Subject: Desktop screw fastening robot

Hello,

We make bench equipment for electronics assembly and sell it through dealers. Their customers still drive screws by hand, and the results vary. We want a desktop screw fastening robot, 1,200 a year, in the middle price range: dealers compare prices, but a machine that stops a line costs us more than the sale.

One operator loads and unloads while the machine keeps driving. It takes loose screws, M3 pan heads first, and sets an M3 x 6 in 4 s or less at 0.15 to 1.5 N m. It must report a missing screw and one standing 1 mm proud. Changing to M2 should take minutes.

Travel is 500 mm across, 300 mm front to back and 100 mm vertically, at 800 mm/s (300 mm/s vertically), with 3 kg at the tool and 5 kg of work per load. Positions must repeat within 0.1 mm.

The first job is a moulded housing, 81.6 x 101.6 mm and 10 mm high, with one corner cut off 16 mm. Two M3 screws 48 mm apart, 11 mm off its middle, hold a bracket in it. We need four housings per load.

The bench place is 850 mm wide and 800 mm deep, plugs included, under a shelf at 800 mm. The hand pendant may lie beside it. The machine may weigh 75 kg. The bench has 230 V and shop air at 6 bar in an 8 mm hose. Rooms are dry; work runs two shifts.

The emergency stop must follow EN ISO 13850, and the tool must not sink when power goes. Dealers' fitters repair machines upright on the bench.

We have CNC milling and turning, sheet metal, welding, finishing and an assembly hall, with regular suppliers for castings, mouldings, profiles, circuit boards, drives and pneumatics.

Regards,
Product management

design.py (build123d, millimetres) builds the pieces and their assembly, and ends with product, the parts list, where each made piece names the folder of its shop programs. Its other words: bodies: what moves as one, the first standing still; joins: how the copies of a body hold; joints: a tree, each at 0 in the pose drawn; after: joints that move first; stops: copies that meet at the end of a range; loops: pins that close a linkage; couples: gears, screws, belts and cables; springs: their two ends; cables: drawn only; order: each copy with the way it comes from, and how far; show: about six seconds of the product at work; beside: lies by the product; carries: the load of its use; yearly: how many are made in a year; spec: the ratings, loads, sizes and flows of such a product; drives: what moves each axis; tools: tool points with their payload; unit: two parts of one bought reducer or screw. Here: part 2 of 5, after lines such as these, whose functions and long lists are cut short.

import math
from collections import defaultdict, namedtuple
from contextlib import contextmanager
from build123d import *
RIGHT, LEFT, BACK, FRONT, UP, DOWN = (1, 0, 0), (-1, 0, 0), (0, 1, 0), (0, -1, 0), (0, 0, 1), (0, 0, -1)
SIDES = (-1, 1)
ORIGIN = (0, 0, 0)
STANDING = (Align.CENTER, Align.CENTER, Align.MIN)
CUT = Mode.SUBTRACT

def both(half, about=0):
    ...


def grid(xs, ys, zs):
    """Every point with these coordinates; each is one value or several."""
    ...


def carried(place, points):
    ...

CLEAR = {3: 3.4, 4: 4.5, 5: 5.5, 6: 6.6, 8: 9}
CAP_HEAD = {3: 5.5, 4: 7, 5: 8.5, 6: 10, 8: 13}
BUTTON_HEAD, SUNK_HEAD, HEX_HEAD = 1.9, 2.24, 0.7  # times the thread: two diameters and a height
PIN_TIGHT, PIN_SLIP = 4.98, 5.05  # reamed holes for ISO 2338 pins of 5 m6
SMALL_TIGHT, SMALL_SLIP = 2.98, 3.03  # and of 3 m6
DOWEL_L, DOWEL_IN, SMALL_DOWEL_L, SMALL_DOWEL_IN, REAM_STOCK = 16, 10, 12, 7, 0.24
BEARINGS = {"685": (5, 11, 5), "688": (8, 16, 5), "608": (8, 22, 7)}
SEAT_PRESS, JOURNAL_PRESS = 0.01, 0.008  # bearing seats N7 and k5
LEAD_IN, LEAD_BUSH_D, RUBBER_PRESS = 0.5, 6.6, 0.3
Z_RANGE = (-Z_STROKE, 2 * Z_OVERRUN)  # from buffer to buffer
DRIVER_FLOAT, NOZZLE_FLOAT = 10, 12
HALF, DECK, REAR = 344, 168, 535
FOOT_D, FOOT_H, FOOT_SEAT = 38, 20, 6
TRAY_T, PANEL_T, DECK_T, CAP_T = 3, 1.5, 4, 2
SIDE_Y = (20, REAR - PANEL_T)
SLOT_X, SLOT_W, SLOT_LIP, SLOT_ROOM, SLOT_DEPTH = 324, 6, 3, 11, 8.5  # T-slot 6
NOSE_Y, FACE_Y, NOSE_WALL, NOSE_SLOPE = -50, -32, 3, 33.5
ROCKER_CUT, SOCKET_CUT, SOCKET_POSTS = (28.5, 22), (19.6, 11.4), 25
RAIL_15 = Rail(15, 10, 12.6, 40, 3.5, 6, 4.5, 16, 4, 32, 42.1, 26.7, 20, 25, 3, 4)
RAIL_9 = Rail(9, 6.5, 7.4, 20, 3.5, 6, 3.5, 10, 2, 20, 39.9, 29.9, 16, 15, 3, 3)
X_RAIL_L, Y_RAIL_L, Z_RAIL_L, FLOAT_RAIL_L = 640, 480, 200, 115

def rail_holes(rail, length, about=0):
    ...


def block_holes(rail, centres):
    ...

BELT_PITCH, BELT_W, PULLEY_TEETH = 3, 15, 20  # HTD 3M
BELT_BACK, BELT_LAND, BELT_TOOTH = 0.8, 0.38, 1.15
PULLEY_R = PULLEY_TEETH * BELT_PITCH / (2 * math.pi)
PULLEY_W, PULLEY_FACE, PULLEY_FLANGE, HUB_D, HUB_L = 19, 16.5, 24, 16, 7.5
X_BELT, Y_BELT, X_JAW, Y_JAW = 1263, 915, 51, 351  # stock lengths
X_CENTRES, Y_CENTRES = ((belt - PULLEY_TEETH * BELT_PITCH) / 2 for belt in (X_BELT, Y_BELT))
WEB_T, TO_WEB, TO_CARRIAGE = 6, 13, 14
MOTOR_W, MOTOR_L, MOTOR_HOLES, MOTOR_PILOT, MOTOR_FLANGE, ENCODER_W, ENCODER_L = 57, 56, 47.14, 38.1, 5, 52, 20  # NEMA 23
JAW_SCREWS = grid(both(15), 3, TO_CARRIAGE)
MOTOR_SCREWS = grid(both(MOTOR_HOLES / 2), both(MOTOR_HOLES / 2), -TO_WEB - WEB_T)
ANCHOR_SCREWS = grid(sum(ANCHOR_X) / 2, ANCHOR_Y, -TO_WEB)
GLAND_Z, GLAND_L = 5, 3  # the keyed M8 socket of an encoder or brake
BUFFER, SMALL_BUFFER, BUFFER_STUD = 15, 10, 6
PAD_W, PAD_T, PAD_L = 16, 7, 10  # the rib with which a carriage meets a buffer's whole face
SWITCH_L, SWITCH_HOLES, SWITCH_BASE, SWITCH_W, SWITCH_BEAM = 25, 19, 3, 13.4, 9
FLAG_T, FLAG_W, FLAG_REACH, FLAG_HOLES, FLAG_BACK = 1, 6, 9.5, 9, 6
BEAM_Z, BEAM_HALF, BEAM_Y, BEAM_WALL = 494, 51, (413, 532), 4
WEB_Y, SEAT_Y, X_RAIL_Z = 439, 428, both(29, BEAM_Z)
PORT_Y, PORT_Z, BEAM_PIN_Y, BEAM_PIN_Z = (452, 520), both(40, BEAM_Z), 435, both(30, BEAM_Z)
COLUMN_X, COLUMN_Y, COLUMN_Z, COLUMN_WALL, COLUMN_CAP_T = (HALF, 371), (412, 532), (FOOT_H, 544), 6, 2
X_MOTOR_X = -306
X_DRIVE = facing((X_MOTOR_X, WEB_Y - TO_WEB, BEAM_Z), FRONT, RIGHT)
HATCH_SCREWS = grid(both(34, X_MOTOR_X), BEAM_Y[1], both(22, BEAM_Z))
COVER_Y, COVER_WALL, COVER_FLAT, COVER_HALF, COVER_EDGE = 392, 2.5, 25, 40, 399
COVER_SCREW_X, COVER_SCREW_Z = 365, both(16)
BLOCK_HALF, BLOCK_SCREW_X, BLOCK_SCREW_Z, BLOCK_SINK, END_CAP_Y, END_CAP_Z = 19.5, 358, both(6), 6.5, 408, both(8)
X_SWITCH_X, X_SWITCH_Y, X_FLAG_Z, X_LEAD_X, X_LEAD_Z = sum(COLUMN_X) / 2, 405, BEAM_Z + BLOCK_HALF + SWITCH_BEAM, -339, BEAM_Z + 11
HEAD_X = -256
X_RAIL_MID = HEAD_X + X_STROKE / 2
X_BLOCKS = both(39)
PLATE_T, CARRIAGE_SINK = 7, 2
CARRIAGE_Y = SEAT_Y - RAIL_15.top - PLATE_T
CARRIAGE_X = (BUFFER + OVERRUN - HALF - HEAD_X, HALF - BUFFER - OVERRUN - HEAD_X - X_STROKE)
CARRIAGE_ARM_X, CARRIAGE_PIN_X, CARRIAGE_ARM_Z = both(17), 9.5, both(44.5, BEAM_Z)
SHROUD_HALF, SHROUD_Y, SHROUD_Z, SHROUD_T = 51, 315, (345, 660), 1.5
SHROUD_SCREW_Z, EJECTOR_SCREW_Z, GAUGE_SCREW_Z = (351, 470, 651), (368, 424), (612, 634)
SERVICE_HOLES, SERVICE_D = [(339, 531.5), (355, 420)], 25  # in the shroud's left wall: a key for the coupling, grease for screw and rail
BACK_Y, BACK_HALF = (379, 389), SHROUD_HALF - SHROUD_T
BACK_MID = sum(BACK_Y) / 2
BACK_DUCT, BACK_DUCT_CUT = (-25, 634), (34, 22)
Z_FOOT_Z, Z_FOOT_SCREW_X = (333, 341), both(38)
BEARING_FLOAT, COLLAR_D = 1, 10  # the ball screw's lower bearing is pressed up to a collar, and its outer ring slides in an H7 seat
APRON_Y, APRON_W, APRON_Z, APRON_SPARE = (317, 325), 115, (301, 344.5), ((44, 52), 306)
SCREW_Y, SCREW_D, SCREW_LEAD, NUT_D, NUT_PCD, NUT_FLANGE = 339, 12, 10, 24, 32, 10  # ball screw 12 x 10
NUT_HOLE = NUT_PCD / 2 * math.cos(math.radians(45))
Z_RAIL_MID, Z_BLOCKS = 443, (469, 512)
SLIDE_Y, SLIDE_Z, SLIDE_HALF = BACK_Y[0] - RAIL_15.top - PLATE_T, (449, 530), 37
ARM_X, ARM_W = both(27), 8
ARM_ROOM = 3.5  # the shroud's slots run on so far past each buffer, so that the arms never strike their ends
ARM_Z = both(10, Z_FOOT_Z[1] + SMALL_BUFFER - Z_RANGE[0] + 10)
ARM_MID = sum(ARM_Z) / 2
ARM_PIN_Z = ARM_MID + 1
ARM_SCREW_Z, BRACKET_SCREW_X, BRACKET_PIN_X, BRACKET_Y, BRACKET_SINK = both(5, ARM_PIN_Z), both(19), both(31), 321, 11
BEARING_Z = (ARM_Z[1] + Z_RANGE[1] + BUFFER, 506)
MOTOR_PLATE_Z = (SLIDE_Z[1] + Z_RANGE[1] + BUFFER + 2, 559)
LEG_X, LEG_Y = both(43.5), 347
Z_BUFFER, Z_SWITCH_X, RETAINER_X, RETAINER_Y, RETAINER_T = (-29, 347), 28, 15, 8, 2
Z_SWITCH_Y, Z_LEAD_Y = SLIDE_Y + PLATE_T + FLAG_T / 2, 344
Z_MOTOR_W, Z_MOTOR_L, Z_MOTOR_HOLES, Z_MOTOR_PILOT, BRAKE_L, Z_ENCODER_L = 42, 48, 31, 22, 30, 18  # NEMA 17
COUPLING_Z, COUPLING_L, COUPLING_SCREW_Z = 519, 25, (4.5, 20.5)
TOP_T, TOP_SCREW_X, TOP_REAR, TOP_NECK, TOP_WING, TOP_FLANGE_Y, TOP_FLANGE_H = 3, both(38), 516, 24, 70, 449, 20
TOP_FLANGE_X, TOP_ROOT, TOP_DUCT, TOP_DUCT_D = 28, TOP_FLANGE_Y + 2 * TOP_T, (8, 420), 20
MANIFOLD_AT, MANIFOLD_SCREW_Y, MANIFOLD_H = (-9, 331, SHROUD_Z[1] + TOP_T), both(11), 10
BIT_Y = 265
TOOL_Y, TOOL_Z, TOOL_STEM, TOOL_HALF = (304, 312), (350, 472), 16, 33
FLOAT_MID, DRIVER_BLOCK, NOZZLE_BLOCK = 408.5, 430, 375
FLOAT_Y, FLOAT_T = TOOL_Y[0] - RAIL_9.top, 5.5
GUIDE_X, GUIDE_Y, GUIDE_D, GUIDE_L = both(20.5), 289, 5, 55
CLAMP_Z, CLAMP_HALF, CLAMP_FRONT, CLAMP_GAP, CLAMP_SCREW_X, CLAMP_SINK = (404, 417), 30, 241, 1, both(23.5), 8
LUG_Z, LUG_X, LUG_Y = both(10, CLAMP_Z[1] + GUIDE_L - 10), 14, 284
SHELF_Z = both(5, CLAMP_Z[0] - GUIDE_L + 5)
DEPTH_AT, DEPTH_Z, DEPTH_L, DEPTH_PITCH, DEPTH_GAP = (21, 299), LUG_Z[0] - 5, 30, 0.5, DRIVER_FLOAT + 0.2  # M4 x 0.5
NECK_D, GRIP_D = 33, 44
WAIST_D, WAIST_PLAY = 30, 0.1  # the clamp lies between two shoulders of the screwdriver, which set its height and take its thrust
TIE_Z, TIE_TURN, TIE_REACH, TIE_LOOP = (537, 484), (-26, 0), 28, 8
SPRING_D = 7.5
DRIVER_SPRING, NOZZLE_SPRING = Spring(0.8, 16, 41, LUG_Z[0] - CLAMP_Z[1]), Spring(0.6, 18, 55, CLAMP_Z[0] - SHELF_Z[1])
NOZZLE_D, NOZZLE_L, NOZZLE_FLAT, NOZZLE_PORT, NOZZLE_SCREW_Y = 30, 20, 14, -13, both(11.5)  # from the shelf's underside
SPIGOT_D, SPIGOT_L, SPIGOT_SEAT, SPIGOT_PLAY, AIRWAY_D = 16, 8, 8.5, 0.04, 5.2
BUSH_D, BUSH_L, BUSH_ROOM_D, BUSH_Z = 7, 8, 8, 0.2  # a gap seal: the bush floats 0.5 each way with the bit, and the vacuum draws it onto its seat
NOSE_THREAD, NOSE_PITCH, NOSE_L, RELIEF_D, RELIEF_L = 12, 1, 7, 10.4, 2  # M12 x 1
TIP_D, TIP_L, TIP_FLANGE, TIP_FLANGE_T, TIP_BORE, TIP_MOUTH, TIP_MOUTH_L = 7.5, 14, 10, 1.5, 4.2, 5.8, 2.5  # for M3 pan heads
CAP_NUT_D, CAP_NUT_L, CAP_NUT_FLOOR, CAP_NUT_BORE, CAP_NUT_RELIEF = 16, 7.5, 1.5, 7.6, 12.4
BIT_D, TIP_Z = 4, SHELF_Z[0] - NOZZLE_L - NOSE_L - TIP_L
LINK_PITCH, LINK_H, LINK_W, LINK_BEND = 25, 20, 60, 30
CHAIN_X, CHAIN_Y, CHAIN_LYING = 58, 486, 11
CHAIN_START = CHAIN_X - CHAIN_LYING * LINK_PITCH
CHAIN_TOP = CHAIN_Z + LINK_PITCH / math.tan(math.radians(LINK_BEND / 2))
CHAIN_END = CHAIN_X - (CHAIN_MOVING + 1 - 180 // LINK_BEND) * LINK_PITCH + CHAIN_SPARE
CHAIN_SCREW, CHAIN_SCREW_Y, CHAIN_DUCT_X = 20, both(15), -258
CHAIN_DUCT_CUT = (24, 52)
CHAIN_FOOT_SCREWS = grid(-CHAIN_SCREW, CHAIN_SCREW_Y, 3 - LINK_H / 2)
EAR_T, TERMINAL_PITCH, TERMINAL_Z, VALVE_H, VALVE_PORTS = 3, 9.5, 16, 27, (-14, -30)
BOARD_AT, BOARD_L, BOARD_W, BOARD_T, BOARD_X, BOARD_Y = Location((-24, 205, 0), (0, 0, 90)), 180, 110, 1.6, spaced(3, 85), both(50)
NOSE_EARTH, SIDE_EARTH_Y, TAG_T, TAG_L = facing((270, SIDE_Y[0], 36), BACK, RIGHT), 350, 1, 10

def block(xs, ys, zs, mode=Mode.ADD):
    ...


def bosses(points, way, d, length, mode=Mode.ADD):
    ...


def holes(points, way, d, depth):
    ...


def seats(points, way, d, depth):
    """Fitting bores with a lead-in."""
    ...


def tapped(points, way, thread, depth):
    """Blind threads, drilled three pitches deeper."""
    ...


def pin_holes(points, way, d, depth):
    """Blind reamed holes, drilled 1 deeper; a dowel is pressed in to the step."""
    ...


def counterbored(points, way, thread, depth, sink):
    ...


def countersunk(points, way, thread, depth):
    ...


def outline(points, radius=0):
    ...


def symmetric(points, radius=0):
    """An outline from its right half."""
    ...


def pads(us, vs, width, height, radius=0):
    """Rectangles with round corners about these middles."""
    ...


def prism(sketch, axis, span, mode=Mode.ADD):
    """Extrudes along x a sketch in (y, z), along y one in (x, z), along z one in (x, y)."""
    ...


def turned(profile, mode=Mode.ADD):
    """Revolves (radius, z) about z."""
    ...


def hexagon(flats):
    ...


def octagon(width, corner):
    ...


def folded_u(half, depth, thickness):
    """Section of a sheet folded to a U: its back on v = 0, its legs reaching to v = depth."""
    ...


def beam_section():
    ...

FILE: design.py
def make_beam():
    top = BEAM_Z + BEAM_HALF
    with BuildPart() as beam:
        prism(beam_section(), "x", both(HALF))
        for s in SIDES:
            holes(grid(s * HALF, PORT_Y, PORT_Z), (-s, 0, 0), 8, 18)
            seats(grid(s * HALF, BEAM_PIN_Y, BEAM_PIN_Z), (-s, 0, 0), PIN_TIGHT, DOWEL_IN)
        tapped(grid(rail_holes(RAIL_15, X_RAIL_L, X_RAIL_MID), SEAT_Y, X_RAIL_Z), BACK, 3, 8)
        holes(carried(X_DRIVE, [(0, 0, -TO_WEB)]), BACK, MOTOR_PILOT + 0.1, WEB_T)
        holes(carried(X_DRIVE, MOTOR_SCREWS), FRONT, 4, WEB_Y + WEB_T - SEAT_Y)
        holes(carried(X_DRIVE * Pos(X_CENTRES, 0, 0), ANCHOR_SCREWS), BACK, 4, WEB_T)
        prism(pads(X_MOTOR_X, BEAM_Z, MOTOR_W + 3, MOTOR_W + 3, 5.5), "y", (BEAM_Y[1] - BEAM_WALL, BEAM_Y[1]), CUT)  # the motor's way in
        holes(HATCH_SCREWS, FRONT, 3, BEAM_WALL)
        holes([(X_LEAD_X, WEB_Y, X_LEAD_Z)], BACK, LEAD_BUSH_D, WEB_T)  # way of the home switch's lead
        holes(grid(CHAIN_START - CHAIN_SCREW, [CHAIN_Y + y for y in CHAIN_SCREW_Y], top), DOWN, 4, BEAM_WALL)
        prism(pads(CHAIN_DUCT_X, CHAIN_Y, *CHAIN_DUCT_CUT, 6), "z", (top - BEAM_WALL, top), CUT)
    return beam.part


def make_motor_hatch():
    with BuildPart() as hatch:
        prism(pads(0, 0, 75.5, 70, 3), "y", (0, PANEL_T))
        holes([(x - X_MOTOR_X, 0, z - BEAM_Z) for x, _, z in HATCH_SCREWS], BACK, CLEAR[3], PANEL_T)
    return hatch.part


COVER_SKIN = [(COVER_Y, COVER_FLAT), (COVER_EDGE, COVER_HALF)]


def beam_cover_section():
    half = [*COVER_SKIN, (COVER_EDGE + 4, COVER_HALF), (COVER_EDGE + 4, COVER_HALF - 2), (COVER_EDGE + 1.8, COVER_HALF - 2), (COVER_Y + COVER_WALL, COVER_FLAT - 0.5)]
    return outline([*half, *((y, -z) for y, z in reversed(half))])


def make_beam_cover():
    with BuildPart() as cover:
        prism(beam_cover_section(), "x", both(COLUMN_X[1]))
        holes(grid(both(COVER_SCREW_X), COVER_Y, COVER_SCREW_Z), BACK, CLEAR[3], COVER_WALL)
    return cover.part


def make_cover_block():
    front = COVER_Y + COVER_WALL
    with BuildPart() as seat:
        block(COLUMN_X, (front, COLUMN_Y[0]), both(BLOCK_HALF))
        counterbored(grid(BLOCK_SCREW_X, front, BLOCK_SCREW_Z), BACK, 4, COLUMN_Y[0] - front, BLOCK_SINK)
        tapped(grid(COVER_SCREW_X, front, COVER_SCREW_Z), BACK, 3, 6.5)
        tapped(grid(COLUMN_X[1], END_CAP_Y, END_CAP_Z), LEFT, 3, 7)
        tapped([(HALF, CARRIAGE_Y, 0)], RIGHT, 4, BUFFER_STUD + 1)
        tapped(grid(both(SWITCH_HOLES / 2, X_SWITCH_X), X_SWITCH_Y, -BLOCK_HALF), UP, 3, 6)
    return seat.part


def make_cover_cap():
    half = [*COVER_SKIN, (COLUMN_Y[0], BEAM_HALF - 2)]
    with BuildPart() as cap:
        prism(outline([*half, *((y, -z) for y, z in reversed(half))], 1), "x", both(CAP_T / 2))
        holes(grid(CAP_T / 2, END_CAP_Y, END_CAP_Z), LEFT, CLEAR[3], CAP_T)
    return cap.part


# ======== Head ========
def carriage_section():
    inner, outer = both(PLATE_T / 2, CARRIAGE_ARM_Z[1] - BEAM_Z)
    half = [(CARRIAGE_Y + PLATE_T, outer), (BACK_Y[1], outer), (BACK_Y[1], inner), (CARRIAGE_Y, inner), (CARRIAGE_Y, PAD_W / 2), (CARRIAGE_Y - PAD_T, PAD_W / 2)]
    return outline([*((y, BEAM_Z + z) for y, z in half), *((y, BEAM_Z - z) for y, z in reversed(half))])


CARRIAGE_BLOCK_SCREWS = grid(block_holes(RAIL_15, X_BLOCKS), CARRIAGE_Y, [z for rail in X_RAIL_Z for z in both(RAIL_15.across / 2, rail)])
CARRIAGE_JAW_SCREWS = [(x - HEAD_X, CARRIAGE_Y, z) for x, _, z in carried(X_DRIVE * Pos(X_JAW, 0, 0), JAW_SCREWS)]


def make_x_carriage():
    with BuildPart() as carriage:
        prism(carriage_section(), "x", CARRIAGE_X)
        for end, arm in zip(CARRIAGE_X, both(24)):  # the arms stay only behind the head
            for z in CARRIAGE_ARM_Z:
                block((end, arm), (BACK_Y[1], CARRIAGE_Y), both(PLATE_T, z), CUT)
        block((CARRIAGE_X[0] + PAD_L, CARRIAGE_X[1] - PAD_L), (BACK_Y[1], CARRIAGE_Y), both(PAD_W, BEAM_Z), CUT)  # and the rib only at the ends
        counterbored(CARRIAGE_BLOCK_SCREWS, BACK, 3, PLATE_T, CARRIAGE_SINK)
        holes(CARRIAGE_JAW_SCREWS, BACK, CLEAR[4], PLATE_T)
        holes(grid(CARRIAGE_X[0] + FLAG_BACK, CARRIAGE_Y, both(FLAG_HOLES / 2, X_FLAG_Z)), BACK, 3, PLATE_T)
        tapped(grid(CARRIAGE_ARM_X, BACK_Y[1], CARRIAGE_ARM_Z), BACK, 4, 12.5)
        pin_holes(grid(CARRIAGE_PIN_X, BACK_Y[1], CARRIAGE_ARM_Z), BACK, SMALL_TIGHT, SMALL_DOWEL_IN)
    return carriage.part


LEG_Z = (sum(BEARING_Z) / 2, sum(MOTOR_PLATE_Z) / 2)


def make_z_back():
    front, rear = BACK_Y
    with BuildPart() as back:
        block(both(BACK_HALF), BACK_Y, (Z_FOOT_Z[0], SHROUD_Z[1]))
        counterbored(grid(CARRIAGE_ARM_X, front, CARRIAGE_ARM_Z), BACK, 4, rear - front, 5)
        seats(grid(CARRIAGE_PIN_X, rear, CARRIAGE_ARM_Z), FRONT, SMALL_SLIP, rear - front)
        holes(grid(0, front, rail_holes(RAIL_15, Z_RAIL_L, Z_RAIL_MID)), BACK, 3, rear - front)
        holes(grid(LEG_X, front, LEG_Z), BACK, 4, rear - front)
        holes(grid(Z_FOOT_SCREW_X, front, sum(Z_FOOT_Z) / 2), BACK, CLEAR[4], rear - front)
        prism(pads(*BACK_DUCT, *BACK_DUCT_CUT, 6), "y", BACK_Y, CUT)
        tapped(grid(TOP_SCREW_X, BACK_MID, SHROUD_Z[1]), DOWN, 4, 9.5)
        tapped(grid(-BACK_HALF, BACK_MID, SHROUD_SCREW_Z), RIGHT, 3, 7.5)
        tapped(grid(BACK_HALF, BACK_MID, SHROUD_SCREW_Z + EJECTOR_SCREW_Z + GAUGE_SCREW_Z), LEFT, 3, 7.5)
    return back.part


def make_z_foot():
    bottom, top = Z_FOOT_Z
    with BuildPart() as foot:
        block(both(BACK_HALF), (APRON_Y[1], BACK_Y[0]), Z_FOOT_Z)
        seats([(0, SCREW_Y, top)], DOWN, BEARINGS["688"][1], BEARINGS["688"][2] + BEARING_FLOAT)
        holes([(0, SCREW_Y, top)], DOWN, 13, top - bottom)
        holes([(*Z_BUFFER, top)], DOWN, 4, top - bottom)
        tapped(grid(Z_FOOT_SCREW_X, BACK_Y[0], sum(Z_FOOT_Z) / 2), FRONT, 4, 11.5)
        tapped(grid(Z_FOOT_SCREW_X, APRON_Y[1], sum(Z_FOOT_Z) / 2), BACK, 4, 9.5)
    return foot.part


def make_apron():
    with BuildPart() as apron:
        prism(pads(0, sum(APRON_Z) / 2, APRON_W, APRON_Z[1] - APRON_Z[0], 2), "y", APRON_Y)
        countersunk(grid(Z_FOOT_SCREW_X, APRON_Y[0], sum(Z_FOOT_Z) / 2), BACK, 4, APRON_Y[1] - APRON_Y[0])
        holes(grid(APRON_SPARE[0], APRON_Y[0], APRON_SPARE[1]), BACK, 3, APRON_Y[1] - APRON_Y[0])
    return apron.part


def make_z_slide():
    with BuildPart() as slide:
        prism(pads(0, sum(SLIDE_Z) / 2, 2 * SLIDE_HALF, SLIDE_Z[1] - SLIDE_Z[0], 2), "y", (SLIDE_Y, SLIDE_Y + PLATE_T))
        countersunk(grid(both(RAIL_15.across / 2), SLIDE_Y, block_holes(RAIL_15, Z_BLOCKS)), BACK, 3, PLATE_T)
        holes(grid(BRACKET_SCREW_X, SLIDE_Y, ARM_MID), BACK, 4, PLATE_T)
        seats(grid(BRACKET_PIN_X, SLIDE_Y, ARM_MID), BACK, SMALL_SLIP, PLATE_T)
        holes(grid(both(FLAG_HOLES / 2, Z_SWITCH_X), SLIDE_Y, SLIDE_Z[1] - FLAG_BACK), BACK, 3, PLATE_T)
    return slide.part


def make_nut_bracket():
    inner, outer = both(ARM_W / 2, ARM_X[1])
    with BuildPart() as bracket:
        with BuildSketch(Plane.XY.offset(ARM_Z[0])) as plan:
            add(symmetric([(inner, BRACKET_Y), (inner, TOOL_Y[1]), (outer, TOOL_Y[1]), (outer, BRACKET_Y), (SLIDE_HALF, 334), (SLIDE_HALF, SLIDE_Y)]))
            fillet(plan.vertices().filter_by_position(Axis.Y, BRACKET_Y - 1, BRACKET_Y + 1), 3.5)
        extrude(amount=ARM_Z[1] - ARM_Z[0], dir=UP)
        seats([(0, SCREW_Y, ARM_Z[1])], DOWN, NUT_D + 0.5, ARM_Z[1] - ARM_Z[0])  # the nut is set to the screw's line
        tapped(grid(both(NUT_HOLE), both(NUT_HOLE, SCREW_Y), ARM_Z[1]), DOWN, 4, 11.5)
        counterbored(grid(BRACKET_SCREW_X, TOOL_Y[1], ARM_MID), BACK, 4, SLIDE_Y - TOOL_Y[1], BRACKET_Y + BRACKET_SINK - TOOL_Y[1])
        tapped(grid(ARM_X, TOOL_Y[1], ARM_SCREW_Z), BACK, 4, 8.5)
        pin_holes(grid(ARM_X, TOOL_Y[1], ARM_PIN_Z), BACK, SMALL_TIGHT, SMALL_DOWEL_IN)
        pin_holes(grid(BRACKET_PIN_X, SLIDE_Y, ARM_MID), FRONT, SMALL_TIGHT, SMALL_DOWEL_IN)
    return bracket.part


def bridge_plan():
    """Outline of the bearing block and the motor plate."""
    with BuildSketch(mode=Mode.PRIVATE) as plan:
        add(symmetric([(24, BRACKET_Y - 3), (36, 330), (36, LEG_Y), (BACK_HALF - 0.5, LEG_Y), (BACK_HALF - 0.5, BACK_Y[0])]))
        fillet(plan.vertices().filter_by_position(Axis.Y, LEG_Y - 1, LEG_Y + 1).filter_by_position(Axis.X, -40, 40), 3.5)
    return plan.sketch


def make_bearing_block():
    bottom, top = BEARING_Z
    with BuildPart() as housing:
        prism(bridge_plan(), "z", BEARING_Z)
        prism(pads(0, SLIDE_Y + 28.5, 2 * SLIDE_HALF + 3, 60, 3.5), "z", BEARING_Z, CUT)  # the slide passes here
        seats([(0, SCREW_Y, top)], DOWN, BEARINGS["608"][1], top - SHOULDER_Z)
        holes([(0, SCREW_Y, top)], DOWN, 18, top - bottom)
        tapped(grid(both(RETAINER_X), both(RETAINER_Y, SCREW_Y), top), DOWN, 3, 7)
        tapped([(*Z_BUFFER, bottom)], UP, 4, BUFFER_STUD + 1)
        holes(grid(LEG_X, LEG_Y, LEG_Z[0]), BACK, CLEAR[4], BACK_Y[0] - LEG_Y)
    return housing.part


def make_bearing_retainer():
    with BuildPart() as retainer:
        prism(pads(0, 0, 39, 25, 3), "z", (0, RETAINER_T))
        holes([ORIGIN], UP, 18, RETAINER_T)
        holes(grid(both(RETAINER_X), both(RETAINER_Y), 0), UP, CLEAR[3], RETAINER_T)
    return retainer.part


def make_motor_plate():
    bottom, top = MOTOR_PLATE_Z
    with BuildPart() as plate:
        prism(bridge_plan(), "z", MOTOR_PLATE_Z)
        seats([(0, SCREW_Y, top)], DOWN, Z_MOTOR_PILOT + 0.1, top - bottom)
        counterbored(grid(both(Z_MOTOR_HOLES / 2), both(Z_MOTOR_HOLES / 2, SCREW_Y), bottom), UP, 3, top - bottom, 4)
        holes(grid(both(SWITCH_HOLES / 2, Z_SWITCH_X), Z_SWITCH_Y, bottom), UP, 3, top - bottom)
        holes([(Z_SWITCH_X, Z_LEAD_Y, bottom)], UP, 9, top - bottom)  # way of the home switch's lead
        holes(grid(LEG_X, LEG_Y, LEG_Z[1]), BACK, CLEAR[4], BACK_Y[0] - LEG_Y)
    return plate.part


SHROUD_DEPTH = BACK_Y[1] - SHROUD_Y


def shroud_slots():
    return pads(ARM_X, ARM_MID + sum(Z_RANGE) / 2, ARM_W + 2, ARM_Z[1] - ARM_Z[0] + Z_RANGE[1] - Z_RANGE[0] + 2 * ARM_ROOM, 2)


def make_shroud():
    with BuildPart() as shroud:
        prism(folded_u(SHROUD_HALF, SHROUD_DEPTH, SHROUD_T), "z", SHROUD_Z)
        prism(shroud_slots(), "y", (0, SHROUD_T), CUT)
        holes(grid(-SHROUD_HALF, BACK_MID - SHROUD_Y, SHROUD_SCREW_Z), RIGHT, CLEAR[3], SHROUD_T)
        holes([(-SHROUD_HALF, y - SHROUD_Y, z) for y, z in SERVICE_HOLES], RIGHT, SERVICE_D, SHROUD_T)
        holes(grid(SHROUD_HALF, BACK_MID - SHROUD_Y, SHROUD_SCREW_Z + EJECTOR_SCREW_Z + GAUGE_SCREW_Z), LEFT, CLEAR[3], SHROUD_T)
    return shroud.part


CHAIN_END_SCREWS = grid(CHAIN_END - CHAIN_SCREW - HEAD_X, [CHAIN_Y + y for y in CHAIN_SCREW_Y], 0)


def make_head_top():
    """Closes the shroud and carries the chain's moving end."""
    with BuildPart() as top:
        prism(outline([(-SHROUD_HALF, SHROUD_Y), (SHROUD_HALF, SHROUD_Y), (SHROUD_HALF, BACK_Y[1]), (TOP_NECK, BACK_Y[1] + 20), (TOP_NECK, TOP_ROOT + 4), (TOP_FLANGE_X, TOP_ROOT + 4),
                       (TOP_FLANGE_X, TOP_ROOT), (TOP_WING, TOP_ROOT), (TOP_WING, TOP_REAR), (-SHROUD_HALF, TOP_REAR)]), "z", (0, TOP_T))
        fillet(top.edges().filter_by(Axis.Z).group_by(Axis.Y)[-1], 4)
        with BuildSketch(Plane.YZ.offset(TOP_FLANGE_X)):  # the flange, bent at one thickness
            with Locations((TOP_ROOT, -TOP_T)):
                Circle(2 * TOP_T)
                Circle(TOP_T, mode=CUT)
                Rectangle(2 * TOP_T, 2 * TOP_T, align=(Align.MAX, Align.MIN), mode=Mode.INTERSECT)
            with Locations((TOP_FLANGE_Y, -TOP_T)):
                Rectangle(TOP_T, TOP_FLANGE_H - 2 * TOP_T, align=(Align.MIN, Align.MAX))
        extrude(amount=TOP_WING - TOP_FLANGE_X)
        holes(grid(TOP_SCREW_X, BACK_MID, 0) + CHAIN_END_SCREWS, UP, CLEAR[4], TOP_T)
        holes(grid(MANIFOLD_AT[0], [MANIFOLD_AT[1] + y for y in MANIFOLD_SCREW_Y], 0), UP, CLEAR[3], TOP_T)
        holes([(*TOP_DUCT, 0)], UP, TOP_DUCT_D, TOP_T)
    return top.part


def make_manifold():
    with BuildPart() as manifold:
        prism(pads(0, 0, 24, 30, 2), "z", (0, MANIFOLD_H))
        holes(grid(0, MANIFOLD_SCREW_Y, 0), UP, 3, MANIFOLD_H)
        tapped([(0, 0, MANIFOLD_H)], DOWN, 5, 5)
        holes([(12, 0, MANIFOLD_H / 2)], LEFT, 4.2, 8)
        holes([(12, 0, MANIFOLD_H / 2)], LEFT, 2.5, 12)
        holes([(12, 0, MANIFOLD_H / 2)], LEFT, 5, 5)
    return manifold.part


# ======== Floating screwdriver: x from the head's middle ========
def make_tool_plate():
    front, rear = TOOL_Y
    with BuildPart() as plate:
        prism(symmetric([(TOOL_STEM, TOOL_Z[0]), (TOOL_STEM, ARM_Z[0] - 2), (TOOL_HALF, ARM_Z[0] - 2), (TOOL_HALF, TOOL_Z[1])], 3.5), "y", TOOL_Y)
        holes(grid(ARM_X, front, ARM_SCREW_Z), BACK, CLEAR[4], rear - front)
        seats(grid(ARM_X, rear, ARM_PIN_Z), FRONT, SMALL_SLIP, rear - front)
        holes(grid(0, front, rail_holes(RAIL_9, FLOAT_RAIL_L, FLOAT_MID)), BACK, 3, rear - front)
    return plate.part


def make_spring_lug():
    half = (LUG_Z[1] - LUG_Z[0]) / 2
    with BuildPart() as lug:
        block((LUG_X, TOOL_HALF), (LUG_Y, TOOL_Y[0]), both(half))
        holes([(GUIDE_X[1], GUIDE_Y, half)], DOWN, GUIDE_D + 0.2, 2 * half)
        holes([(*DEPTH_AT, half)], DOWN, 4, 2 * half)  # for the seating-depth sensor
        holes(grid(ARM_X[1], LUG_Y, [z - sum(LUG_Z) / 2 for z in ARM_SCREW_Z]), BACK, CLEAR[4], TOOL_Y[0] - LUG_Y)
    return lug.part


def float_screws(centre):
    return grid(both(RAIL_9.across / 2), FLOAT_Y - FLOAT_T, both(RAIL_9.along / 2, centre))


def make_driver_holder():
    with BuildPart() as holder:
        block(both(CLAMP_HALF), (BIT_Y + CLAMP_GAP / 2, TOOL_Y[0] - 1.5), CLAMP_Z)
        prism(pads(0, FLOAT_Y + 10, 2 * TOOL_STEM + 2, 20, 5.5), "z", CLAMP_Z, CUT)
        block(both(TOOL_STEM), (FLOAT_Y - FLOAT_T, FLOAT_Y), (CLAMP_Z[1], LUG_Z[0] - DRIVER_FLOAT))
        holes([(0, BIT_Y, CLAMP_Z[0])], UP, WAIST_D, CLAMP_Z[1] - CLAMP_Z[0])
        holes([*grid(GUIDE_X, GUIDE_Y, CLAMP_Z[0]), (*DEPTH_AT, CLAMP_Z[0])], UP, 4, CLAMP_Z[1] - CLAMP_Z[0])
        holes(float_screws(DRIVER_BLOCK), BACK, CLEAR[3], FLOAT_T)
        tapped(grid(CLAMP_SCREW_X, BIT_Y + CLAMP_GAP / 2, sum(CLAMP_Z) / 2), BACK, 4, 10)
    return holder.part


def make_driver_cap():
    with BuildPart() as cap:
        block(both(CLAMP_HALF), (CLAMP_FRONT, BIT_Y - CLAMP_GAP / 2), CLAMP_Z)
        fillet(cap.edges().filter_by(Axis.Z).group_by(Axis.Y)[0], 2)
        holes([(0, BIT_Y, CLAMP_Z[0])], UP, WAIST_D, CLAMP_Z[1] - CLAMP_Z[0])
        counterbored(grid(CLAMP_SCREW_X, CLAMP_FRONT, sum(CLAMP_Z) / 2), BACK, 4, BIT_Y - CLAMP_FRONT, CLAMP_SINK)
    return cap.part


def make_nozzle_bracket():
    height = SHELF_Z[1] - SHELF_Z[0]
    with BuildPart() as bracket:
        prism(symmetric([(8, BIT_Y - 17), (15, BIT_Y - 10), (26, GUIDE_Y - 6), (26, FLOAT_Y)]), "z", SHELF_Z)
        block(both(14), (FLOAT_Y - FLOAT_T, FLOAT_Y), (SHELF_Z[1], CLAMP_Z[0] - NOZZLE_FLOAT))
        seats([(0, BIT_Y, SHELF_Z[0])], UP, SPIGOT_D, SPIGOT_SEAT)
        holes([(0, BIT_Y, SHELF_Z[0])], UP, AIRWAY_D, height)  # the lip round this hole keeps the bush in
        holes(grid(0, [BIT_Y + y for y in NOZZLE_SCREW_Y], SHELF_Z[0]), UP, 3, height)
        holes(grid(GUIDE_X, GUIDE_Y, SHELF_Z[0]), UP, GUIDE_D + 0.2, height)
        holes(float_screws(NOZZLE_BLOCK), BACK, CLEAR[3], FLOAT_T)
    return bracket.part


def make_nozzle_body():
    spigot, room, end = (SPIGOT_D - SPIGOT_PLAY) / 2, BUSH_ROOM_D / 2, -NOZZLE_L - NOSE_L
    with BuildPart() as nozzle:
        turned([(room, SPIGOT_L - LEAD_IN), (room + LEAD_IN, SPIGOT_L), (spigot - LEAD_IN, SPIGOT_L), (spigot, SPIGOT_L - LEAD_IN), (spigot, 0),
                (NOZZLE_D / 2, 0), (NOZZLE_D / 2, -NOZZLE_L), (RELIEF_D / 2, -NOZZLE_L),
                (RELIEF_D / 2, -NOZZLE_L - RELIEF_L), (NOSE_THREAD / 2, -NOZZLE_L - RELIEF_L), (NOSE_THREAD / 2, end + 0.7), (NOSE_THREAD / 2 - 0.7, end), (AIRWAY_D / 2, end),
                (AIRWAY_D / 2, BUSH_Z), (room, BUSH_Z)])
        holes([(-NOZZLE_D / 2, 0, NOZZLE_PORT)], RIGHT, 4.2, NOZZLE_D)
        for s in SIDES:
            block((s * NOZZLE_FLAT, s * NOZZLE_D), both(NOZZLE_D / 2), (-NOZZLE_L, 0), CUT)
            holes([(s * NOZZLE_FLAT, 0, NOZZLE_PORT)], (-s, 0, 0), 5, 6)
        holes(grid(0, NOZZLE_SCREW_Y, 0), DOWN, CLEAR[3], NOZZLE_L)
    return nozzle.part


def make_nozzle_tip():
    with BuildPart() as tip:
        turned([(TIP_BORE / 2, 0), (TIP_FLANGE / 2, 0), (TIP_FLANGE / 2, -TIP_FLANGE_T), (TIP_D / 2, -TIP_FLANGE_T), (TIP_D / 2, -TIP_L), (TIP_MOUTH / 2, -TIP_L),
                (TIP_MOUTH / 2, TIP_MOUTH_L - TIP_L), (TIP_BORE / 2, TIP_MOUTH_L - TIP_L)])
    return tip.part


def make_cap_nut():
    top = CAP_NUT_L - CAP_NUT_FLOOR
    with BuildPart() as nut:
        turned([(CAP_NUT_BORE / 2, -CAP_NUT_FLOOR), (CAP_NUT_D / 2, -CAP_NUT_FLOOR), (CAP_NUT_D / 2, top - 0.5), (CAP_NUT_D / 2 - 0.5, top), (NOSE_THREAD / 2, top),
                (NOSE_THREAD / 2, RELIEF_L), (CAP_NUT_RELIEF / 2, RELIEF_L), (CAP_NUT_RELIEF / 2, 0), (CAP_NUT_BORE / 2, 0)])
    return nut.part


def make_ring(bore, outside, length):
    with BuildPart() as ring:
        turned([(bore / 2, 0), (outside / 2, 0), (outside / 2, length), (bore / 2, length)])
    return ring.part

def make_driver_spring():
    return make_ring(SPRING_D - 2 * DRIVER_SPRING.wire, SPRING_D, DRIVER_SPRING.fitted)


def make_nozzle_spring():
    return make_ring(SPRING_D - 2 * NOZZLE_SPRING.wire, SPRING_D, NOZZLE_SPRING.fitted)


def make_motion_board():
    with BuildPart() as board:
        Box(BOARD_L, BOARD_W, BOARD_T, align=STANDING)
        holes(grid(BOARD_X, BOARD_Y, 0), UP, 3.2, BOARD_T)
    return board.part


# ======== Bought: fasteners and bearings ========
def make_screw(standard, d, length):
    r, lead = d / 2, 0.12 * d
    tip = [(0, -length), (r - lead, -length), (r, lead - length)]
    if standard == "ISO4762":
        head, top, key = [(r, 0), (CAP_HEAD[d] / 2, 0), (CAP_HEAD[d] / 2, 0.9 * d), (0.45 * CAP_HEAD[d], d)], d, 0.8 * d
    elif standard == "ISO7380":
        head, top, key = [(r, 0), (BUTTON_HEAD * r, 0), (BUTTON_HEAD * r, 0.1 * d), (1.5 * r, 0.35 * d), (0.8 * r, 0.55 * d)], 0.55 * d, 0.62 * d
    elif standard == "ISO10642":
        head, top, key = [(r, r - SUNK_HEAD * r), (SUNK_HEAD * r, 0)], 0, 0.62 * d
    elif standard == "ISO4017":
        with BuildPart() as bolt:
            turned([*tip, (r, 0), (0, 0)])
            prism(hexagon(CAP_HEAD[d]), "z", (0, HEX_HEAD * d))
        return bolt.part
    else:
        head, top, key = [(r, 0)], 0, r
    with BuildPart() as screw:
        turned([*tip, *head, (0, top)])
        prism(hexagon(key), "z", (top - 0.42 * d, top), CUT)
    return screw.part


def make_pin(d, length):
    with BuildPart() as pin:
        turned([(0, 0), (d / 2 - 0.3, 0), (d / 2, 0.3), (d / 2, length - 0.3), (d / 2 - 0.3, length), (0, length)])
    return pin.part


def make_nut(thread, flats, height):
    with BuildPart() as nut:
        prism(hexagon(flats), "z", (0, height))
        holes([ORIGIN], UP, thread, height)
    return nut.part


def make_earth_terminal():
    with BuildPart() as tag:
        bosses([ORIGIN], UP, 8, TAG_T)
        block((0, TAG_L + 2), both(2.8), (0, TAG_T))
        holes([ORIGIN], UP, 4.3, TAG_T)
    return tag.part


def make_standoff(flats, height, stud):
    with BuildPart() as standoff:
        prism(hexagon(flats), "z", (0, height))
        bosses([ORIGIN], DOWN, 3, stud)
        holes([(0, 0, height)], DOWN, 3, height - 1)
    return standoff.part


def make_bearing_ring(size, outer):
    bore, outside, width = BEARINGS[size]
    race = bore + 0.32 * (outside - bore)
    return make_ring(race + 0.1, outside, width) if outer else make_ring(bore, race, width)


def make_guide_post():
    with BuildPart() as post:
        turned([(0, 3), (4, 3), (4, 0), (GUIDE_D / 2, 0), (GUIDE_D / 2, -GUIDE_L), (2, -GUIDE_L), (2, -GUIDE_L - 6), (0, -GUIDE_L - 6)])
        prism(hexagon(2.5), "z", (1, 3), CUT)
    return post.part


def make_buffer(height):
    with BuildPart() as buffer:
        turned([(0, -BUFFER_STUD), (2, -BUFFER_STUD), (2, 0), (BUFFER / 2, 0), (BUFFER / 2, height - 1), (BUFFER / 2 - 1, height), (0, height)])
    return buffer.part


def make_foot():
    with BuildPart() as foot:
        turned([(6.5, 0), (FOOT_D / 2 - 3, 0), (FOOT_D / 2, FOOT_H), (3.2, FOOT_H), (3.2, FOOT_H - FOOT_SEAT), (6.5, FOOT_H - FOOT_SEAT)])
    return foot.part


def make_grommet(hole, panel):
    r = hole / 2
    with BuildPart() as grommet:
        turned([(r - 2, 1.5), (r + 2, 1.5), (r + 2, 0), (r, 0), (r, -panel), (r + 0.8, -panel), (r - 0.5, -panel - 2), (r - 2, -panel - 2)])
    return grommet.part


def make_blanking_plug():
    r = SERVICE_D / 2
    with BuildPart() as plug:
        turned([(0, 1), (r + 1.5, 1), (r + 1.5, 0), (r, 0), (r, -SHROUD_T), (r + 0.8, -SHROUD_T), (r - 0.5, -SHROUD_T - 2), (r - 2, -SHROUD_T - 2), (r - 2, 0), (0, 0)])
    return plug.part


def make_edge_grommet(width, height, length):
    with BuildPart() as grommet:
        prism(pads(0, 0, width + RUBBER_PRESS, height + RUBBER_PRESS, 6), "z", (0, length))
        prism(pads(0, 0, width - 2, height - 2, 5), "z", (0, length), CUT)
    return grommet.part


def make_slot_strip():
    with BuildPart() as strip:
        prism(symmetric([(SLOT_W / 2, -0.5), (SLOT_W / 2, -SLOT_LIP), (SLOT_W / 2 + 1, -SLOT_LIP), (2, -SLOT_DEPTH), (1, -SLOT_DEPTH), (2, -1.5)]), "y", SIDE_Y)
    return strip.part


# ======== Bought: guides and drives ========
def rail_section(rail, play=0):
    w, n, h = rail.width / 2 + play, rail.waist / 2 + play, rail.height
    return symmetric([(w, -play), (w, 0.45 * h), (n, 0.58 * h), (n, 0.68 * h), (w, 0.8 * h), (w, h + play)])


def make_rail(rail, length):
    with BuildPart() as bar:
        prism(rail_section(rail), "x", both(length / 2))
        with Locations(*grid(rail_holes(rail, length), 0, rail.height)):
            CounterBoreHole(rail.hole / 2, rail.head / 2, rail.sink, rail.height + 1)
    return bar.part


def block_threads(rail):
    return grid(both(rail.along / 2), both(rail.across / 2), rail.top)


def make_rail_block(rail):
    with BuildPart() as runner:
        block(both(rail.steel_l / 2), both(rail.block_w / 2), (rail.gap, rail.top))
        block(both(rail.block_l / 2), both(rail.block_w / 2 - 0.5), (rail.gap, rail.top - 0.6))  # end caps with their wipers
        prism(rail_section(rail, 0.04), "x", both(rail.block_l / 2), CUT)
        holes(block_threads(rail), DOWN, rail.thread, rail.deep)
    return runner.part


def make_motor():
    corners = grid(both(MOTOR_HOLES / 2), both(MOTOR_HOLES / 2), 0)
    with BuildPart() as motor:
        prism(octagon(MOTOR_W, 3), "z", (-MOTOR_L, 0))
        prism(pads(both(MOTOR_W / 2), both(MOTOR_W / 2), 19.5, 19.5, 4.8), "z", (-MOTOR_L, -MOTOR_FLANGE), CUT)
        bosses([ORIGIN], UP, MOTOR_PILOT, 1.6)
        holes(corners, DOWN, 5.1, MOTOR_FLANGE)
        turned([(0, 2), (4.03, 2), (4.03, -10), (16.2, -10), (16.2, -44), (4.03, -44), (4.03, -MOTOR_L), (0, -MOTOR_L)], CUT)
    return motor.part


def make_rotor(shaft, core, length, out):
    r = shaft / 2
    with BuildPart() as rotor:
        turned([(0, out), (r - 0.4, out), (r, out - 0.4), (r, -10.05), (core / 2, -10.05), (core / 2, 12.05 - length), (r, 12.05 - length), (r, 0.5 - length), (0, 0.5 - length)])
        block((r - 0.5, r), both(r), (4, out), CUT)
    return rotor.part


def make_motor_can(width, length):
    """Encoder or brake on the motor's rear face."""
    with BuildPart() as can:
        prism(octagon(width, width / 3 if width > Z_MOTOR_W else 5), "z", (-length, 0))
        bosses([(width / 2, 0, -GLAND_Z)], RIGHT, 9, GLAND_L)
    return can.part


Z_MOTOR_THREADS = grid(both(Z_MOTOR_HOLES / 2), both(Z_MOTOR_HOLES / 2), 0)


def make_z_motor():
    with BuildPart() as motor:
        prism(octagon(Z_MOTOR_W, 3), "z", (-Z_MOTOR_L, 0))
        bosses([ORIGIN], UP, Z_MOTOR_PILOT, 2)
        holes(Z_MOTOR_THREADS, DOWN, 3, 5)
        block((4, 18), (Z_MOTOR_W / 2, Z_MOTOR_W / 2 + 8), (4 - Z_MOTOR_L, 14 - Z_MOTOR_L))  # its socket
        turned([(0, 2), (2.53, 2), (2.53, -10), (11.2, -10), (11.2, -36), (2.53, -36), (2.53, -Z_MOTOR_L), (0, -Z_MOTOR_L)], CUT)
    return motor.part


def toothed_wheel():
    with BuildPart() as wheel:
        with BuildSketch():
            Circle(PULLEY_R - BELT_LAND)
            with PolarLocations(PULLEY_R - BELT_LAND - 0.2, PULLEY_TEETH):
                Circle(1.08, mode=CUT)
        extrude(amount=PULLEY_FACE / 2, both=True)
        for s in SIDES:
            bosses([(0, 0, s * PULLEY_FACE / 2)], (0, 0, s), PULLEY_FLANGE, (PULLEY_W - PULLEY_FACE) / 2)
    return wheel.part


HUB_SCREW_Z = -PULLEY_W / 2 - 3


def make_pulley():
    with BuildPart() as pulley:
        add(toothed_wheel())
        bosses([(0, 0, -PULLEY_W / 2)], DOWN, HUB_D, HUB_L)
        holes([(0, 0, PULLEY_W / 2)], DOWN, 8.02, PULLEY_W + HUB_L)
        holes([(0, 0, HUB_SCREW_Z)], RIGHT, 4, HUB_D)
    return pulley.part


def make_idler():
    _, outside, width = BEARINGS["685"]
    with BuildPart() as idler:
        add(toothed_wheel())
        holes([(0, 0, PULLEY_W / 2)], DOWN, outside - 1.6, PULLEY_W)
        for s in SIDES:
            holes([(0, 0, s * PULLEY_W / 2)], (0, 0, -s), outside - SEAT_PRESS, width)
    return idler.part


def belt_point(centres, along, out):
    """The point so far round the loop from the top of the motor's pulley, and so far outside the pitch line."""
    lap, along = divmod(along, centres + math.pi * PULLEY_R)
    turn = max(along - centres, 0) / PULLEY_R
    x, y = min(along, centres) + (PULLEY_R + out) * math.sin(turn), (PULLEY_R + out) * math.cos(turn)
    return (centres - x, -y) if lap % 2 else (x, y)


def belt_length(centres):
    return round(2 * centres) + PULLEY_TEETH * BELT_PITCH


def make_belt(centres):
    tooth = [(1, -BELT_LAND), (0.4, -BELT_LAND - BELT_TOOTH), (-0.4, -BELT_LAND - BELT_TOOTH), (-1, -BELT_LAND)]
    inside = [belt_point(centres, along + u, out) for along in range(belt_length(centres), 0, -BELT_PITCH) for u, out in tooth]
    with BuildPart() as belt:
        with BuildSketch(mode=Mode.PRIVATE) as back:
            with Locations((centres / 2, 0)):
                SlotCenterToCenter(centres, 2 * (PULLEY_R + BELT_BACK))
        prism(Face(back.sketch.face().outer_wire(), [Wire.make_polygon(inside)]), "z", both(BELT_W / 2))
    return belt.part


BEARING_PROUD, SPACER_L, LOCK_NUT_H = 0.3, 3, 4  # the retainer bears on the outer rings, not on the block
SHOULDER_Z = BEARING_Z[1] + BEARING_PROUD - 2 * BEARINGS["608"][2]
LOCK_Z = (BEARING_Z[1] + 1, COUPLING_Z - 1)


def make_ball_screw():
    r, journal, foot, top = SCREW_D / 2, (BEARINGS["688"][0] + JOURNAL_PRESS) / 2, Z_FOOT_Z[1] + 1, COUPLING_Z + 10
    with BuildPart() as screw:
        turned([(0, foot - 7), (3.5, foot - 7), (journal, foot - 6.5), (journal, Z_FOOT_Z[1]), (COLLAR_D / 2, Z_FOOT_Z[1]), (COLLAR_D / 2, foot), (r, foot),
                (r, SHOULDER_Z), (4, SHOULDER_Z), (4, LOCK_Z[1]), (3, LOCK_Z[1]), (3, top), (0, top)])
        block(both(3), (-3, -2.5), (COUPLING_Z, top), CUT)
    return screw.part


def make_ball_nut():
    with BuildPart() as nut:
        bosses([ORIGIN], UP, 40, NUT_FLANGE)
        block(both(20), both(15.5), (0, NUT_FLANGE), Mode.INTERSECT)
        bosses([ORIGIN], DOWN, NUT_D, 26)
        holes([(0, 0, NUT_FLANGE)], DOWN, SCREW_D + 0.1, 40)
        holes(grid(both(NUT_HOLE), both(NUT_HOLE), 0), UP, CLEAR[4], NUT_FLANGE)
    return nut.part


def make_coupling():
    with BuildPart() as coupling:
        turned([(3.01, 0), (10, 0), (10, 10), (8, 10), (8, 15), (10, 15), (10, COUPLING_L), (2.51, COUPLING_L), (2.51, 13), (3.01, 13)])
        holes(grid(0, 0, COUPLING_SCREW_Z), FRONT, 4, 10)
    return coupling.part


def make_home_switch():
    with BuildPart() as switch:
        prism(pads(0, 0, SWITCH_L, SWITCH_W, 2), "z", (0, SWITCH_BASE))
        prism(pads(0, both(4.6), 7, 4.2), "z", (SWITCH_BASE, 12))
        holes(grid(both(SWITCH_HOLES / 2), 0, 0), UP, 3.2, SWITCH_BASE)
    return switch.part


def link_cheeks(pin_x, way, span, pin):
    """One end of a chain link: two round cheeks with pins, or with eyes."""
    for s in SIDES:
        ys = (s * span[0], s * span[1])
        block((pin_x, pin_x + way * (LINK_H / 2 + 0.5)), ys, both(LINK_H / 2))
        bosses([(pin_x, ys[0], 0)], (0, s, 0), LINK_H, span[1] - span[0])
        bosses([(pin_x, ys[0], 0)], (0, s, 0), 6 if pin else 6.1, LINK_W / 2 - span[0], Mode.ADD if pin else CUT)


LINK_ROOM = LINK_W / 2 - 4.5
INNER_CHEEK, OUTER_CHEEK = (LINK_ROOM, LINK_ROOM + 2.2), (LINK_ROOM + 2.3, LINK_W / 2)


def link_frame(xs, bars):
    for s in SIDES:
        block(xs, (s * LINK_ROOM, s * LINK_W / 2), both(LINK_H / 2))
        block(xs, both(LINK_ROOM), (s * (LINK_H / 2 - 2), s * LINK_H / 2))
        block(bars, both(LINK_ROOM - 0.2), (s * (LINK_H / 2 - 2), s * LINK_H / 2))


def chain_link(x):
    link_frame((x + LINK_H / 2 + 0.5, x + LINK_PITCH - LINK_H / 2 - 0.5), (x + 4, x + LINK_PITCH - 4))
    link_cheeks(x, 1, OUTER_CHEEK, False)
    link_cheeks(x + LINK_PITCH, -1, INNER_CHEEK, True)


def make_chain_link():
    with BuildPart() as link:
        chain_link(0)
    return link.part


def make_chain_run():  # the fixed end and the links that never leave the beam, as one piece
    with BuildPart() as run:
        for k in range(CHAIN_LYING):
            chain_link(k * LINK_PITCH)
        link_frame((-CHAIN_SCREW - 6, -LINK_H / 2 - 0.5), (-12, -4))
        link_cheeks(0, -1, INNER_CHEEK, True)
        block((-CHAIN_SCREW - 6, -14), both(LINK_ROOM), (0, LINK_H), CUT)
        block((-CHAIN_SCREW - 6, (CHAIN_LYING - 0.5) * LINK_PITCH), both(LINK_W / 2), (-LINK_H / 2 - 0.3, 1 - LINK_H / 2))
        block(both(6, -CHAIN_SCREW), both(LINK_ROOM), (-LINK_H / 2, 3 - LINK_H / 2))
        countersunk(CHAIN_FOOT_SCREWS, DOWN, 4, 4)
    return run.part


CHAIN_PAD = SHROUD_Z[1] - CHAIN_TOP


def make_chain_end():
    with BuildPart() as end:
        link_frame((-CHAIN_SCREW - 6, -LINK_H / 2 - 0.5), (-12, -4))
        link_cheeks(0, -1, OUTER_CHEEK, False)
        block((-CHAIN_SCREW - 6, -14), both(LINK_W / 2), (CHAIN_PAD - 7, CHAIN_PAD))
        holes(grid(-CHAIN_SCREW, CHAIN_SCREW_Y, CHAIN_PAD), DOWN, 4, 7)
    return end.part


# ======== Bought: screwdriver and air ========
CHUCK_Z, DRIVER_TOP, DRIVER_PLUG_L = (373, 388), 581, 52
CASE_SCREWS, CASE_SCREW_D = [(-13, -13, 560), (12, -14, 558), (16, -13, 516), (-3, -20, 524)], 4.5


def make_screwdriver():
    neck, grip, waist = NECK_D / 2, GRIP_D / 2, WAIST_D / 2
    low, high = CLAMP_Z[0], CLAMP_Z[1] + WAIST_PLAY
    with BuildPart() as driver:
        with BuildSketch(Plane.XZ):
            with BuildLine():
                Polyline((neck, 478), (neck, high), (waist, high), (waist, low), (neck, low), (neck, 400), (14, 398), (14, CHUCK_Z[1] + 0.5),
                         (5.03, CHUCK_Z[1] + 0.5), (5.03, 402), (11, 402), (11, 440), (0, 440), (0, DRIVER_TOP), (13, DRIVER_TOP))
                Spline((13, DRIVER_TOP), (19, 566), (grip, 542), tangents=((1, -1.2), (0, -1)))
                Line((grip, 542), (grip, 500))
                Spline((grip, 500), (neck, 487), tangents=((0, -1), (0, -1)))
                Line((neck, 487), (neck, 478))
            make_face()
        revolve(axis=Axis.Z)
        holes(CASE_SCREWS, FRONT, CASE_SCREW_D, 10)  # wells of the case's screws
    return driver.part


def make_case_screw():
    with BuildPart() as head:
        turned([(0, 0), (CASE_SCREW_D / 2, 0), (CASE_SCREW_D / 2, 1), (1.4, 1.6), (0, 1.6)])
        for size in ((2.4, 0.6), (0.6, 2.4)):
            prism(pads(0, 0, *size), "z", (0.7, 1.6), CUT)
    return head.part


def make_driver_lever():
    with BuildPart() as lever:
        prism(outline([(-GRIP_D / 2, 532), (-27, 530), (-36, 512), (-32, 492), (-GRIP_D / 2, 490)]), "y", both(8))
        block((-GRIP_D / 2, 2 - GRIP_D / 2), both(8), (502, 530))
        holes([(0, 0, 500)], UP, GRIP_D, 40)
    return lever.part


def make_driver_plug():
    with BuildPart() as plug:
        turned([(0, 0), (12, 0), (12, 3), (8, 4), (8, 12), (9, 12), (9, 20), (7.5, 20), (7, 32), (4.5, 36), (4, DRIVER_PLUG_L), (0, DRIVER_PLUG_L)])
        prism(pads(11, 16, 12, 30, 5), "y", both(1))  # hanger
        prism(pads(12, 17, 6, 24, 2.5), "y", both(1), CUT)
    return plug.part


BIT_TOP, BIT_GROOVE = 386, (378, 380)


def make_chuck():
    with BuildPart() as chuck:
        turned([(0, 439.95), (10.8, 439.95), (10.8, 402.05), (5, 402.05), (5, CHUCK_Z[1]), (7, CHUCK_Z[1]), (7, CHUCK_Z[0] + 2), (5.5, CHUCK_Z[0]), (BIT_D / 2, CHUCK_Z[0]),
                (BIT_D / 2, BIT_GROOVE[0]), (BIT_D / 2 - 0.3, BIT_GROOVE[1]), (BIT_D / 2, BIT_GROOVE[1]), (BIT_D / 2, BIT_TOP), (0, BIT_TOP)])
        block((1, BIT_D), both(BIT_D / 2), (BIT_TOP - 4, BIT_TOP))
    return chuck.part


def make_bit():
    point = TIP_Z + 4
    with BuildPart() as bit:
        turned([(0, point), (0.5, point), (1.5, point + 2), (1.5, point + 22), (BIT_D / 2, point + 24), (BIT_D / 2, BIT_GROOVE[0]), (BIT_D / 2 - 0.35, BIT_GROOVE[0]),
                (BIT_D / 2 - 0.35, BIT_GROOVE[1]), (BIT_D / 2, BIT_GROOVE[1]), (BIT_D / 2, BIT_TOP), (0, BIT_TOP)])
        prism(pads(both(1.3), both(1.3), 2, 2), "z", (point, point + 4), CUT)
        block((1, BIT_D), both(BIT_D / 2), (BIT_TOP - 4, BIT_TOP), CUT)  # driving flat
    return bit.part


def make_cable_tie(d, tail):
    """Drawn taut round the screwdriver and the two tubes."""
    sine = (d / 2 - TIE_LOOP) / TIE_REACH
    cosine, front = math.sqrt(1 - sine ** 2), -TIE_REACH - TIE_LOOP
    with BuildPart() as tie:
        for wall, mode in ((1.2, Mode.ADD), (0, CUT)):
            big, small = d / 2 + wall, TIE_LOOP + wall
            near, far = grid(both(big * cosine), -big * sine, 0), grid(both(small * cosine), -TIE_REACH - small * sine, 0)
            with BuildSketch():
                with BuildLine():
                    ThreePointArc(near[0], (0, big), near[1])
                    Line(near[1], far[1])
                    ThreePointArc(far[1], (0, front - wall), far[0])
                    Line(far[0], near[0])
                make_face()
            extrude(amount=2.4, both=True, mode=mode)
        block(both(3.5), (front - 4, front - 0.1), both(3.5))
        block((-tail, 0), (front - 3, front - 1.8), both(2.4))
    return tie.part


ELBOW_H, ELBOW_REACH = 13, 18
ELBOW_WAY = (0, -math.cos(math.radians(45)), math.sin(math.radians(45)))  # how the nozzle's elbows point


def make_elbow():
    """Push-in elbow M5 for tube 6; the tube leaves along x."""
    with BuildPart() as elbow:
        prism(hexagon(8), "z", (0, 4))
        bosses([(0, 0, -4)], UP, 5, 4)
        bosses([(0, 0, 4)], UP, 8.5, ELBOW_H - 4)
        bosses([(-5, 0, ELBOW_H)], RIGHT, 11.5, ELBOW_REACH + 5)
        holes([(0, 0, -4)], UP, 2.5, ELBOW_H + 4)
        holes([(-2, 0, ELBOW_H)], RIGHT, 6, ELBOW_REACH + 2)
    return elbow.part


def make_straight_fitting():
    with BuildPart() as fitting:
        turned([(1.25, -4), (2.5, -4), (2.5, 0), (4.8, 0), (4.8, 17), (3, 17), (3, 3), (1.25, 3)])
    return fitting.part


EJECTOR_W, EJECTOR_Z, EJECTOR_PORT_Y, SILENCER_AT = 10, (334, 446), (352, 366), (352, 345)


def make_ejector():
    with BuildPart() as ejector:
        prism(pads(358, sum(EJECTOR_Z) / 2, 34, EJECTOR_Z[1] - EJECTOR_Z[0], 3), "x", (0, EJECTOR_W))
        block((0, EAR_T), (370, BACK_Y[1]), (360, 432))
        holes(grid(0, BACK_MID, EJECTOR_SCREW_Z), RIGHT, CLEAR[3], EAR_T)
        holes([(EJECTOR_W, *SILENCER_AT)], LEFT, 8, 7)
        holes(grid(EJECTOR_W / 2, EJECTOR_PORT_Y, EJECTOR_Z[1]), DOWN, 6, 14)
        holes(grid(EJECTOR_W / 2, EJECTOR_PORT_Y, EJECTOR_Z[1]), DOWN, 2.5, 101)
        holes([(EJECTOR_W / 2, EJECTOR_PORT_Y[0], 400)], BACK, 2, 14)
    return ejector.part


def make_silencer():
    with BuildPart() as silencer:
        turned([(0, -6), (4, -6), (4, 0), (6, 0), (6, 6), (4.5, 25), (0, 25)])
        prism(hexagon(14), "z", (0, 6))
    return silencer.part


def make_vacuum_switch():
    with BuildPart() as switch:
        prism(pads(360, sum(GAUGE_SCREW_Z) / 2, 32, 36, 5), "x", (0, 12))
        prism(pads(360, sum(GAUGE_SCREW_Z) / 2 + 4, 24, 14, 1), "x", (11.5, 12), CUT)
        holes([(6, 352, sum(GAUGE_SCREW_Z) / 2 - 18)], UP, 6, 13)
        block((0, EAR_T), (370, BACK_Y[1]), both(15, sum(GAUGE_SCREW_Z) / 2))
        holes(grid(0, BACK_MID, GAUGE_SCREW_Z), RIGHT, CLEAR[3], EAR_T)
    return switch.part


# ======== Bought: controls and electrics; panel units have the panel's face at z = 0 ========
def make_button_body(d):
    with BuildPart() as body:
        turned([(0, -28), (d / 2 - 2, -28), (d / 2 - 2, -14), (d / 2, -14), (d / 2, 0), (d / 2 + 1.5, 0), (d / 2 + 1.5, 0.8), (d / 2, 1.8), (d / 2 - 2.5, 1.8), (d / 2 - 2.5, -1.5),
                (d / 2 - 1.5, -1.5), (d / 2 - 1.5, -3), (0, -3)])
        prism(pads(both(3), 0, 0.8, 2.8), "z", (-33, -28))
    return body.part


def make_button_cap(d, rise):
    with BuildPart() as cap:
        turned([(0, -3), (d / 2 - 1.5, -3), (d / 2 - 1.5, -1.5), (d / 2 - 2.5, -1.5), (d / 2 - 2.5, 1.6), (d / 4, rise - 0.2), (0, rise)])
    return cap.part


def make_stop_body():
    with BuildPart() as body:
        turned([(0, -28), (7, -28), (7, -12), (8, -12), (8, 0), (20, 0), (20, 1.5), (11, 1.5), (10, 7), (0, 7)])
        prism(pads(both(3), both(3), 0.8, 2.8), "z", (-33, -28))
    return body.part


def make_stop_head():
    with BuildPart() as head:
        turned([(0, 7), (7, 7), (7, 13), (14, 15), (15, 17), (15, 22), (13, 25), (7, 26.6), (0, 27)])
        with PolarLocations(15.6, 12):
            holes([(0, 0, 14)], UP, 2.6, 12)
    return head.part


def make_rocker_frame():
    w, h = ROCKER_CUT
    with BuildPart() as frame:
        prism(pads(0, 0, 32, 26, 1), "z", (0, 2.2))
        prism(pads(0, 0, w - 0.2, h - 0.2), "z", (-17, 0))
        prism(symmetric([(w / 2 + 0.5, -NOSE_WALL), (w / 2 - 0.2, -9)]), "y", both(4))  # snap arms
        prism(pads(both(w / 2 - 2), 0, 1.6, 12), "z", (-17, -1), CUT)
        prism(pads(0, 0, 23, 17, 1), "z", (-2, 2.2), CUT)
        prism(pads(both(5), both(5.5), 0.8, 6.3), "z", (-26, -17))
    return frame.part


def make_rocker():
    with BuildPart() as rocker:
        prism(outline([(-11, -2), (11, -2), (11, 6.5), (0, 4), (-11, 3.4)]), "y", both(8))
    return rocker.part


def make_socket():
    with BuildPart() as socket:
        prism(pads(0, 0, 31, 12.5, 1), "z", (0, 1))
        prism(pads(0, 0, 19.2, 11, 2.5), "z", (-9, 0))
        prism(symmetric([(7, -4), (8.4, 4)], 2), "z", (1, 6))
        holes(grid(both(SOCKET_POSTS / 2), 0, 0), UP, 3.1, 1)
    return socket.part


def make_pendant_plug():
    with BuildPart() as plug:
        prism(symmetric([(17, 6), (17, 20), (9.5, 22), (8, 44)], 0.8), "y", both(8))
        bosses(grid(both(SOCKET_POSTS / 2), 0, 2.5), UP, 3, 20)  # thumb screws
        bosses(grid(both(SOCKET_POSTS / 2), 0, 19), UP, 6.5, 26)
        bosses([(0, 0, 44)], UP, 9, 6)
    return plug.part
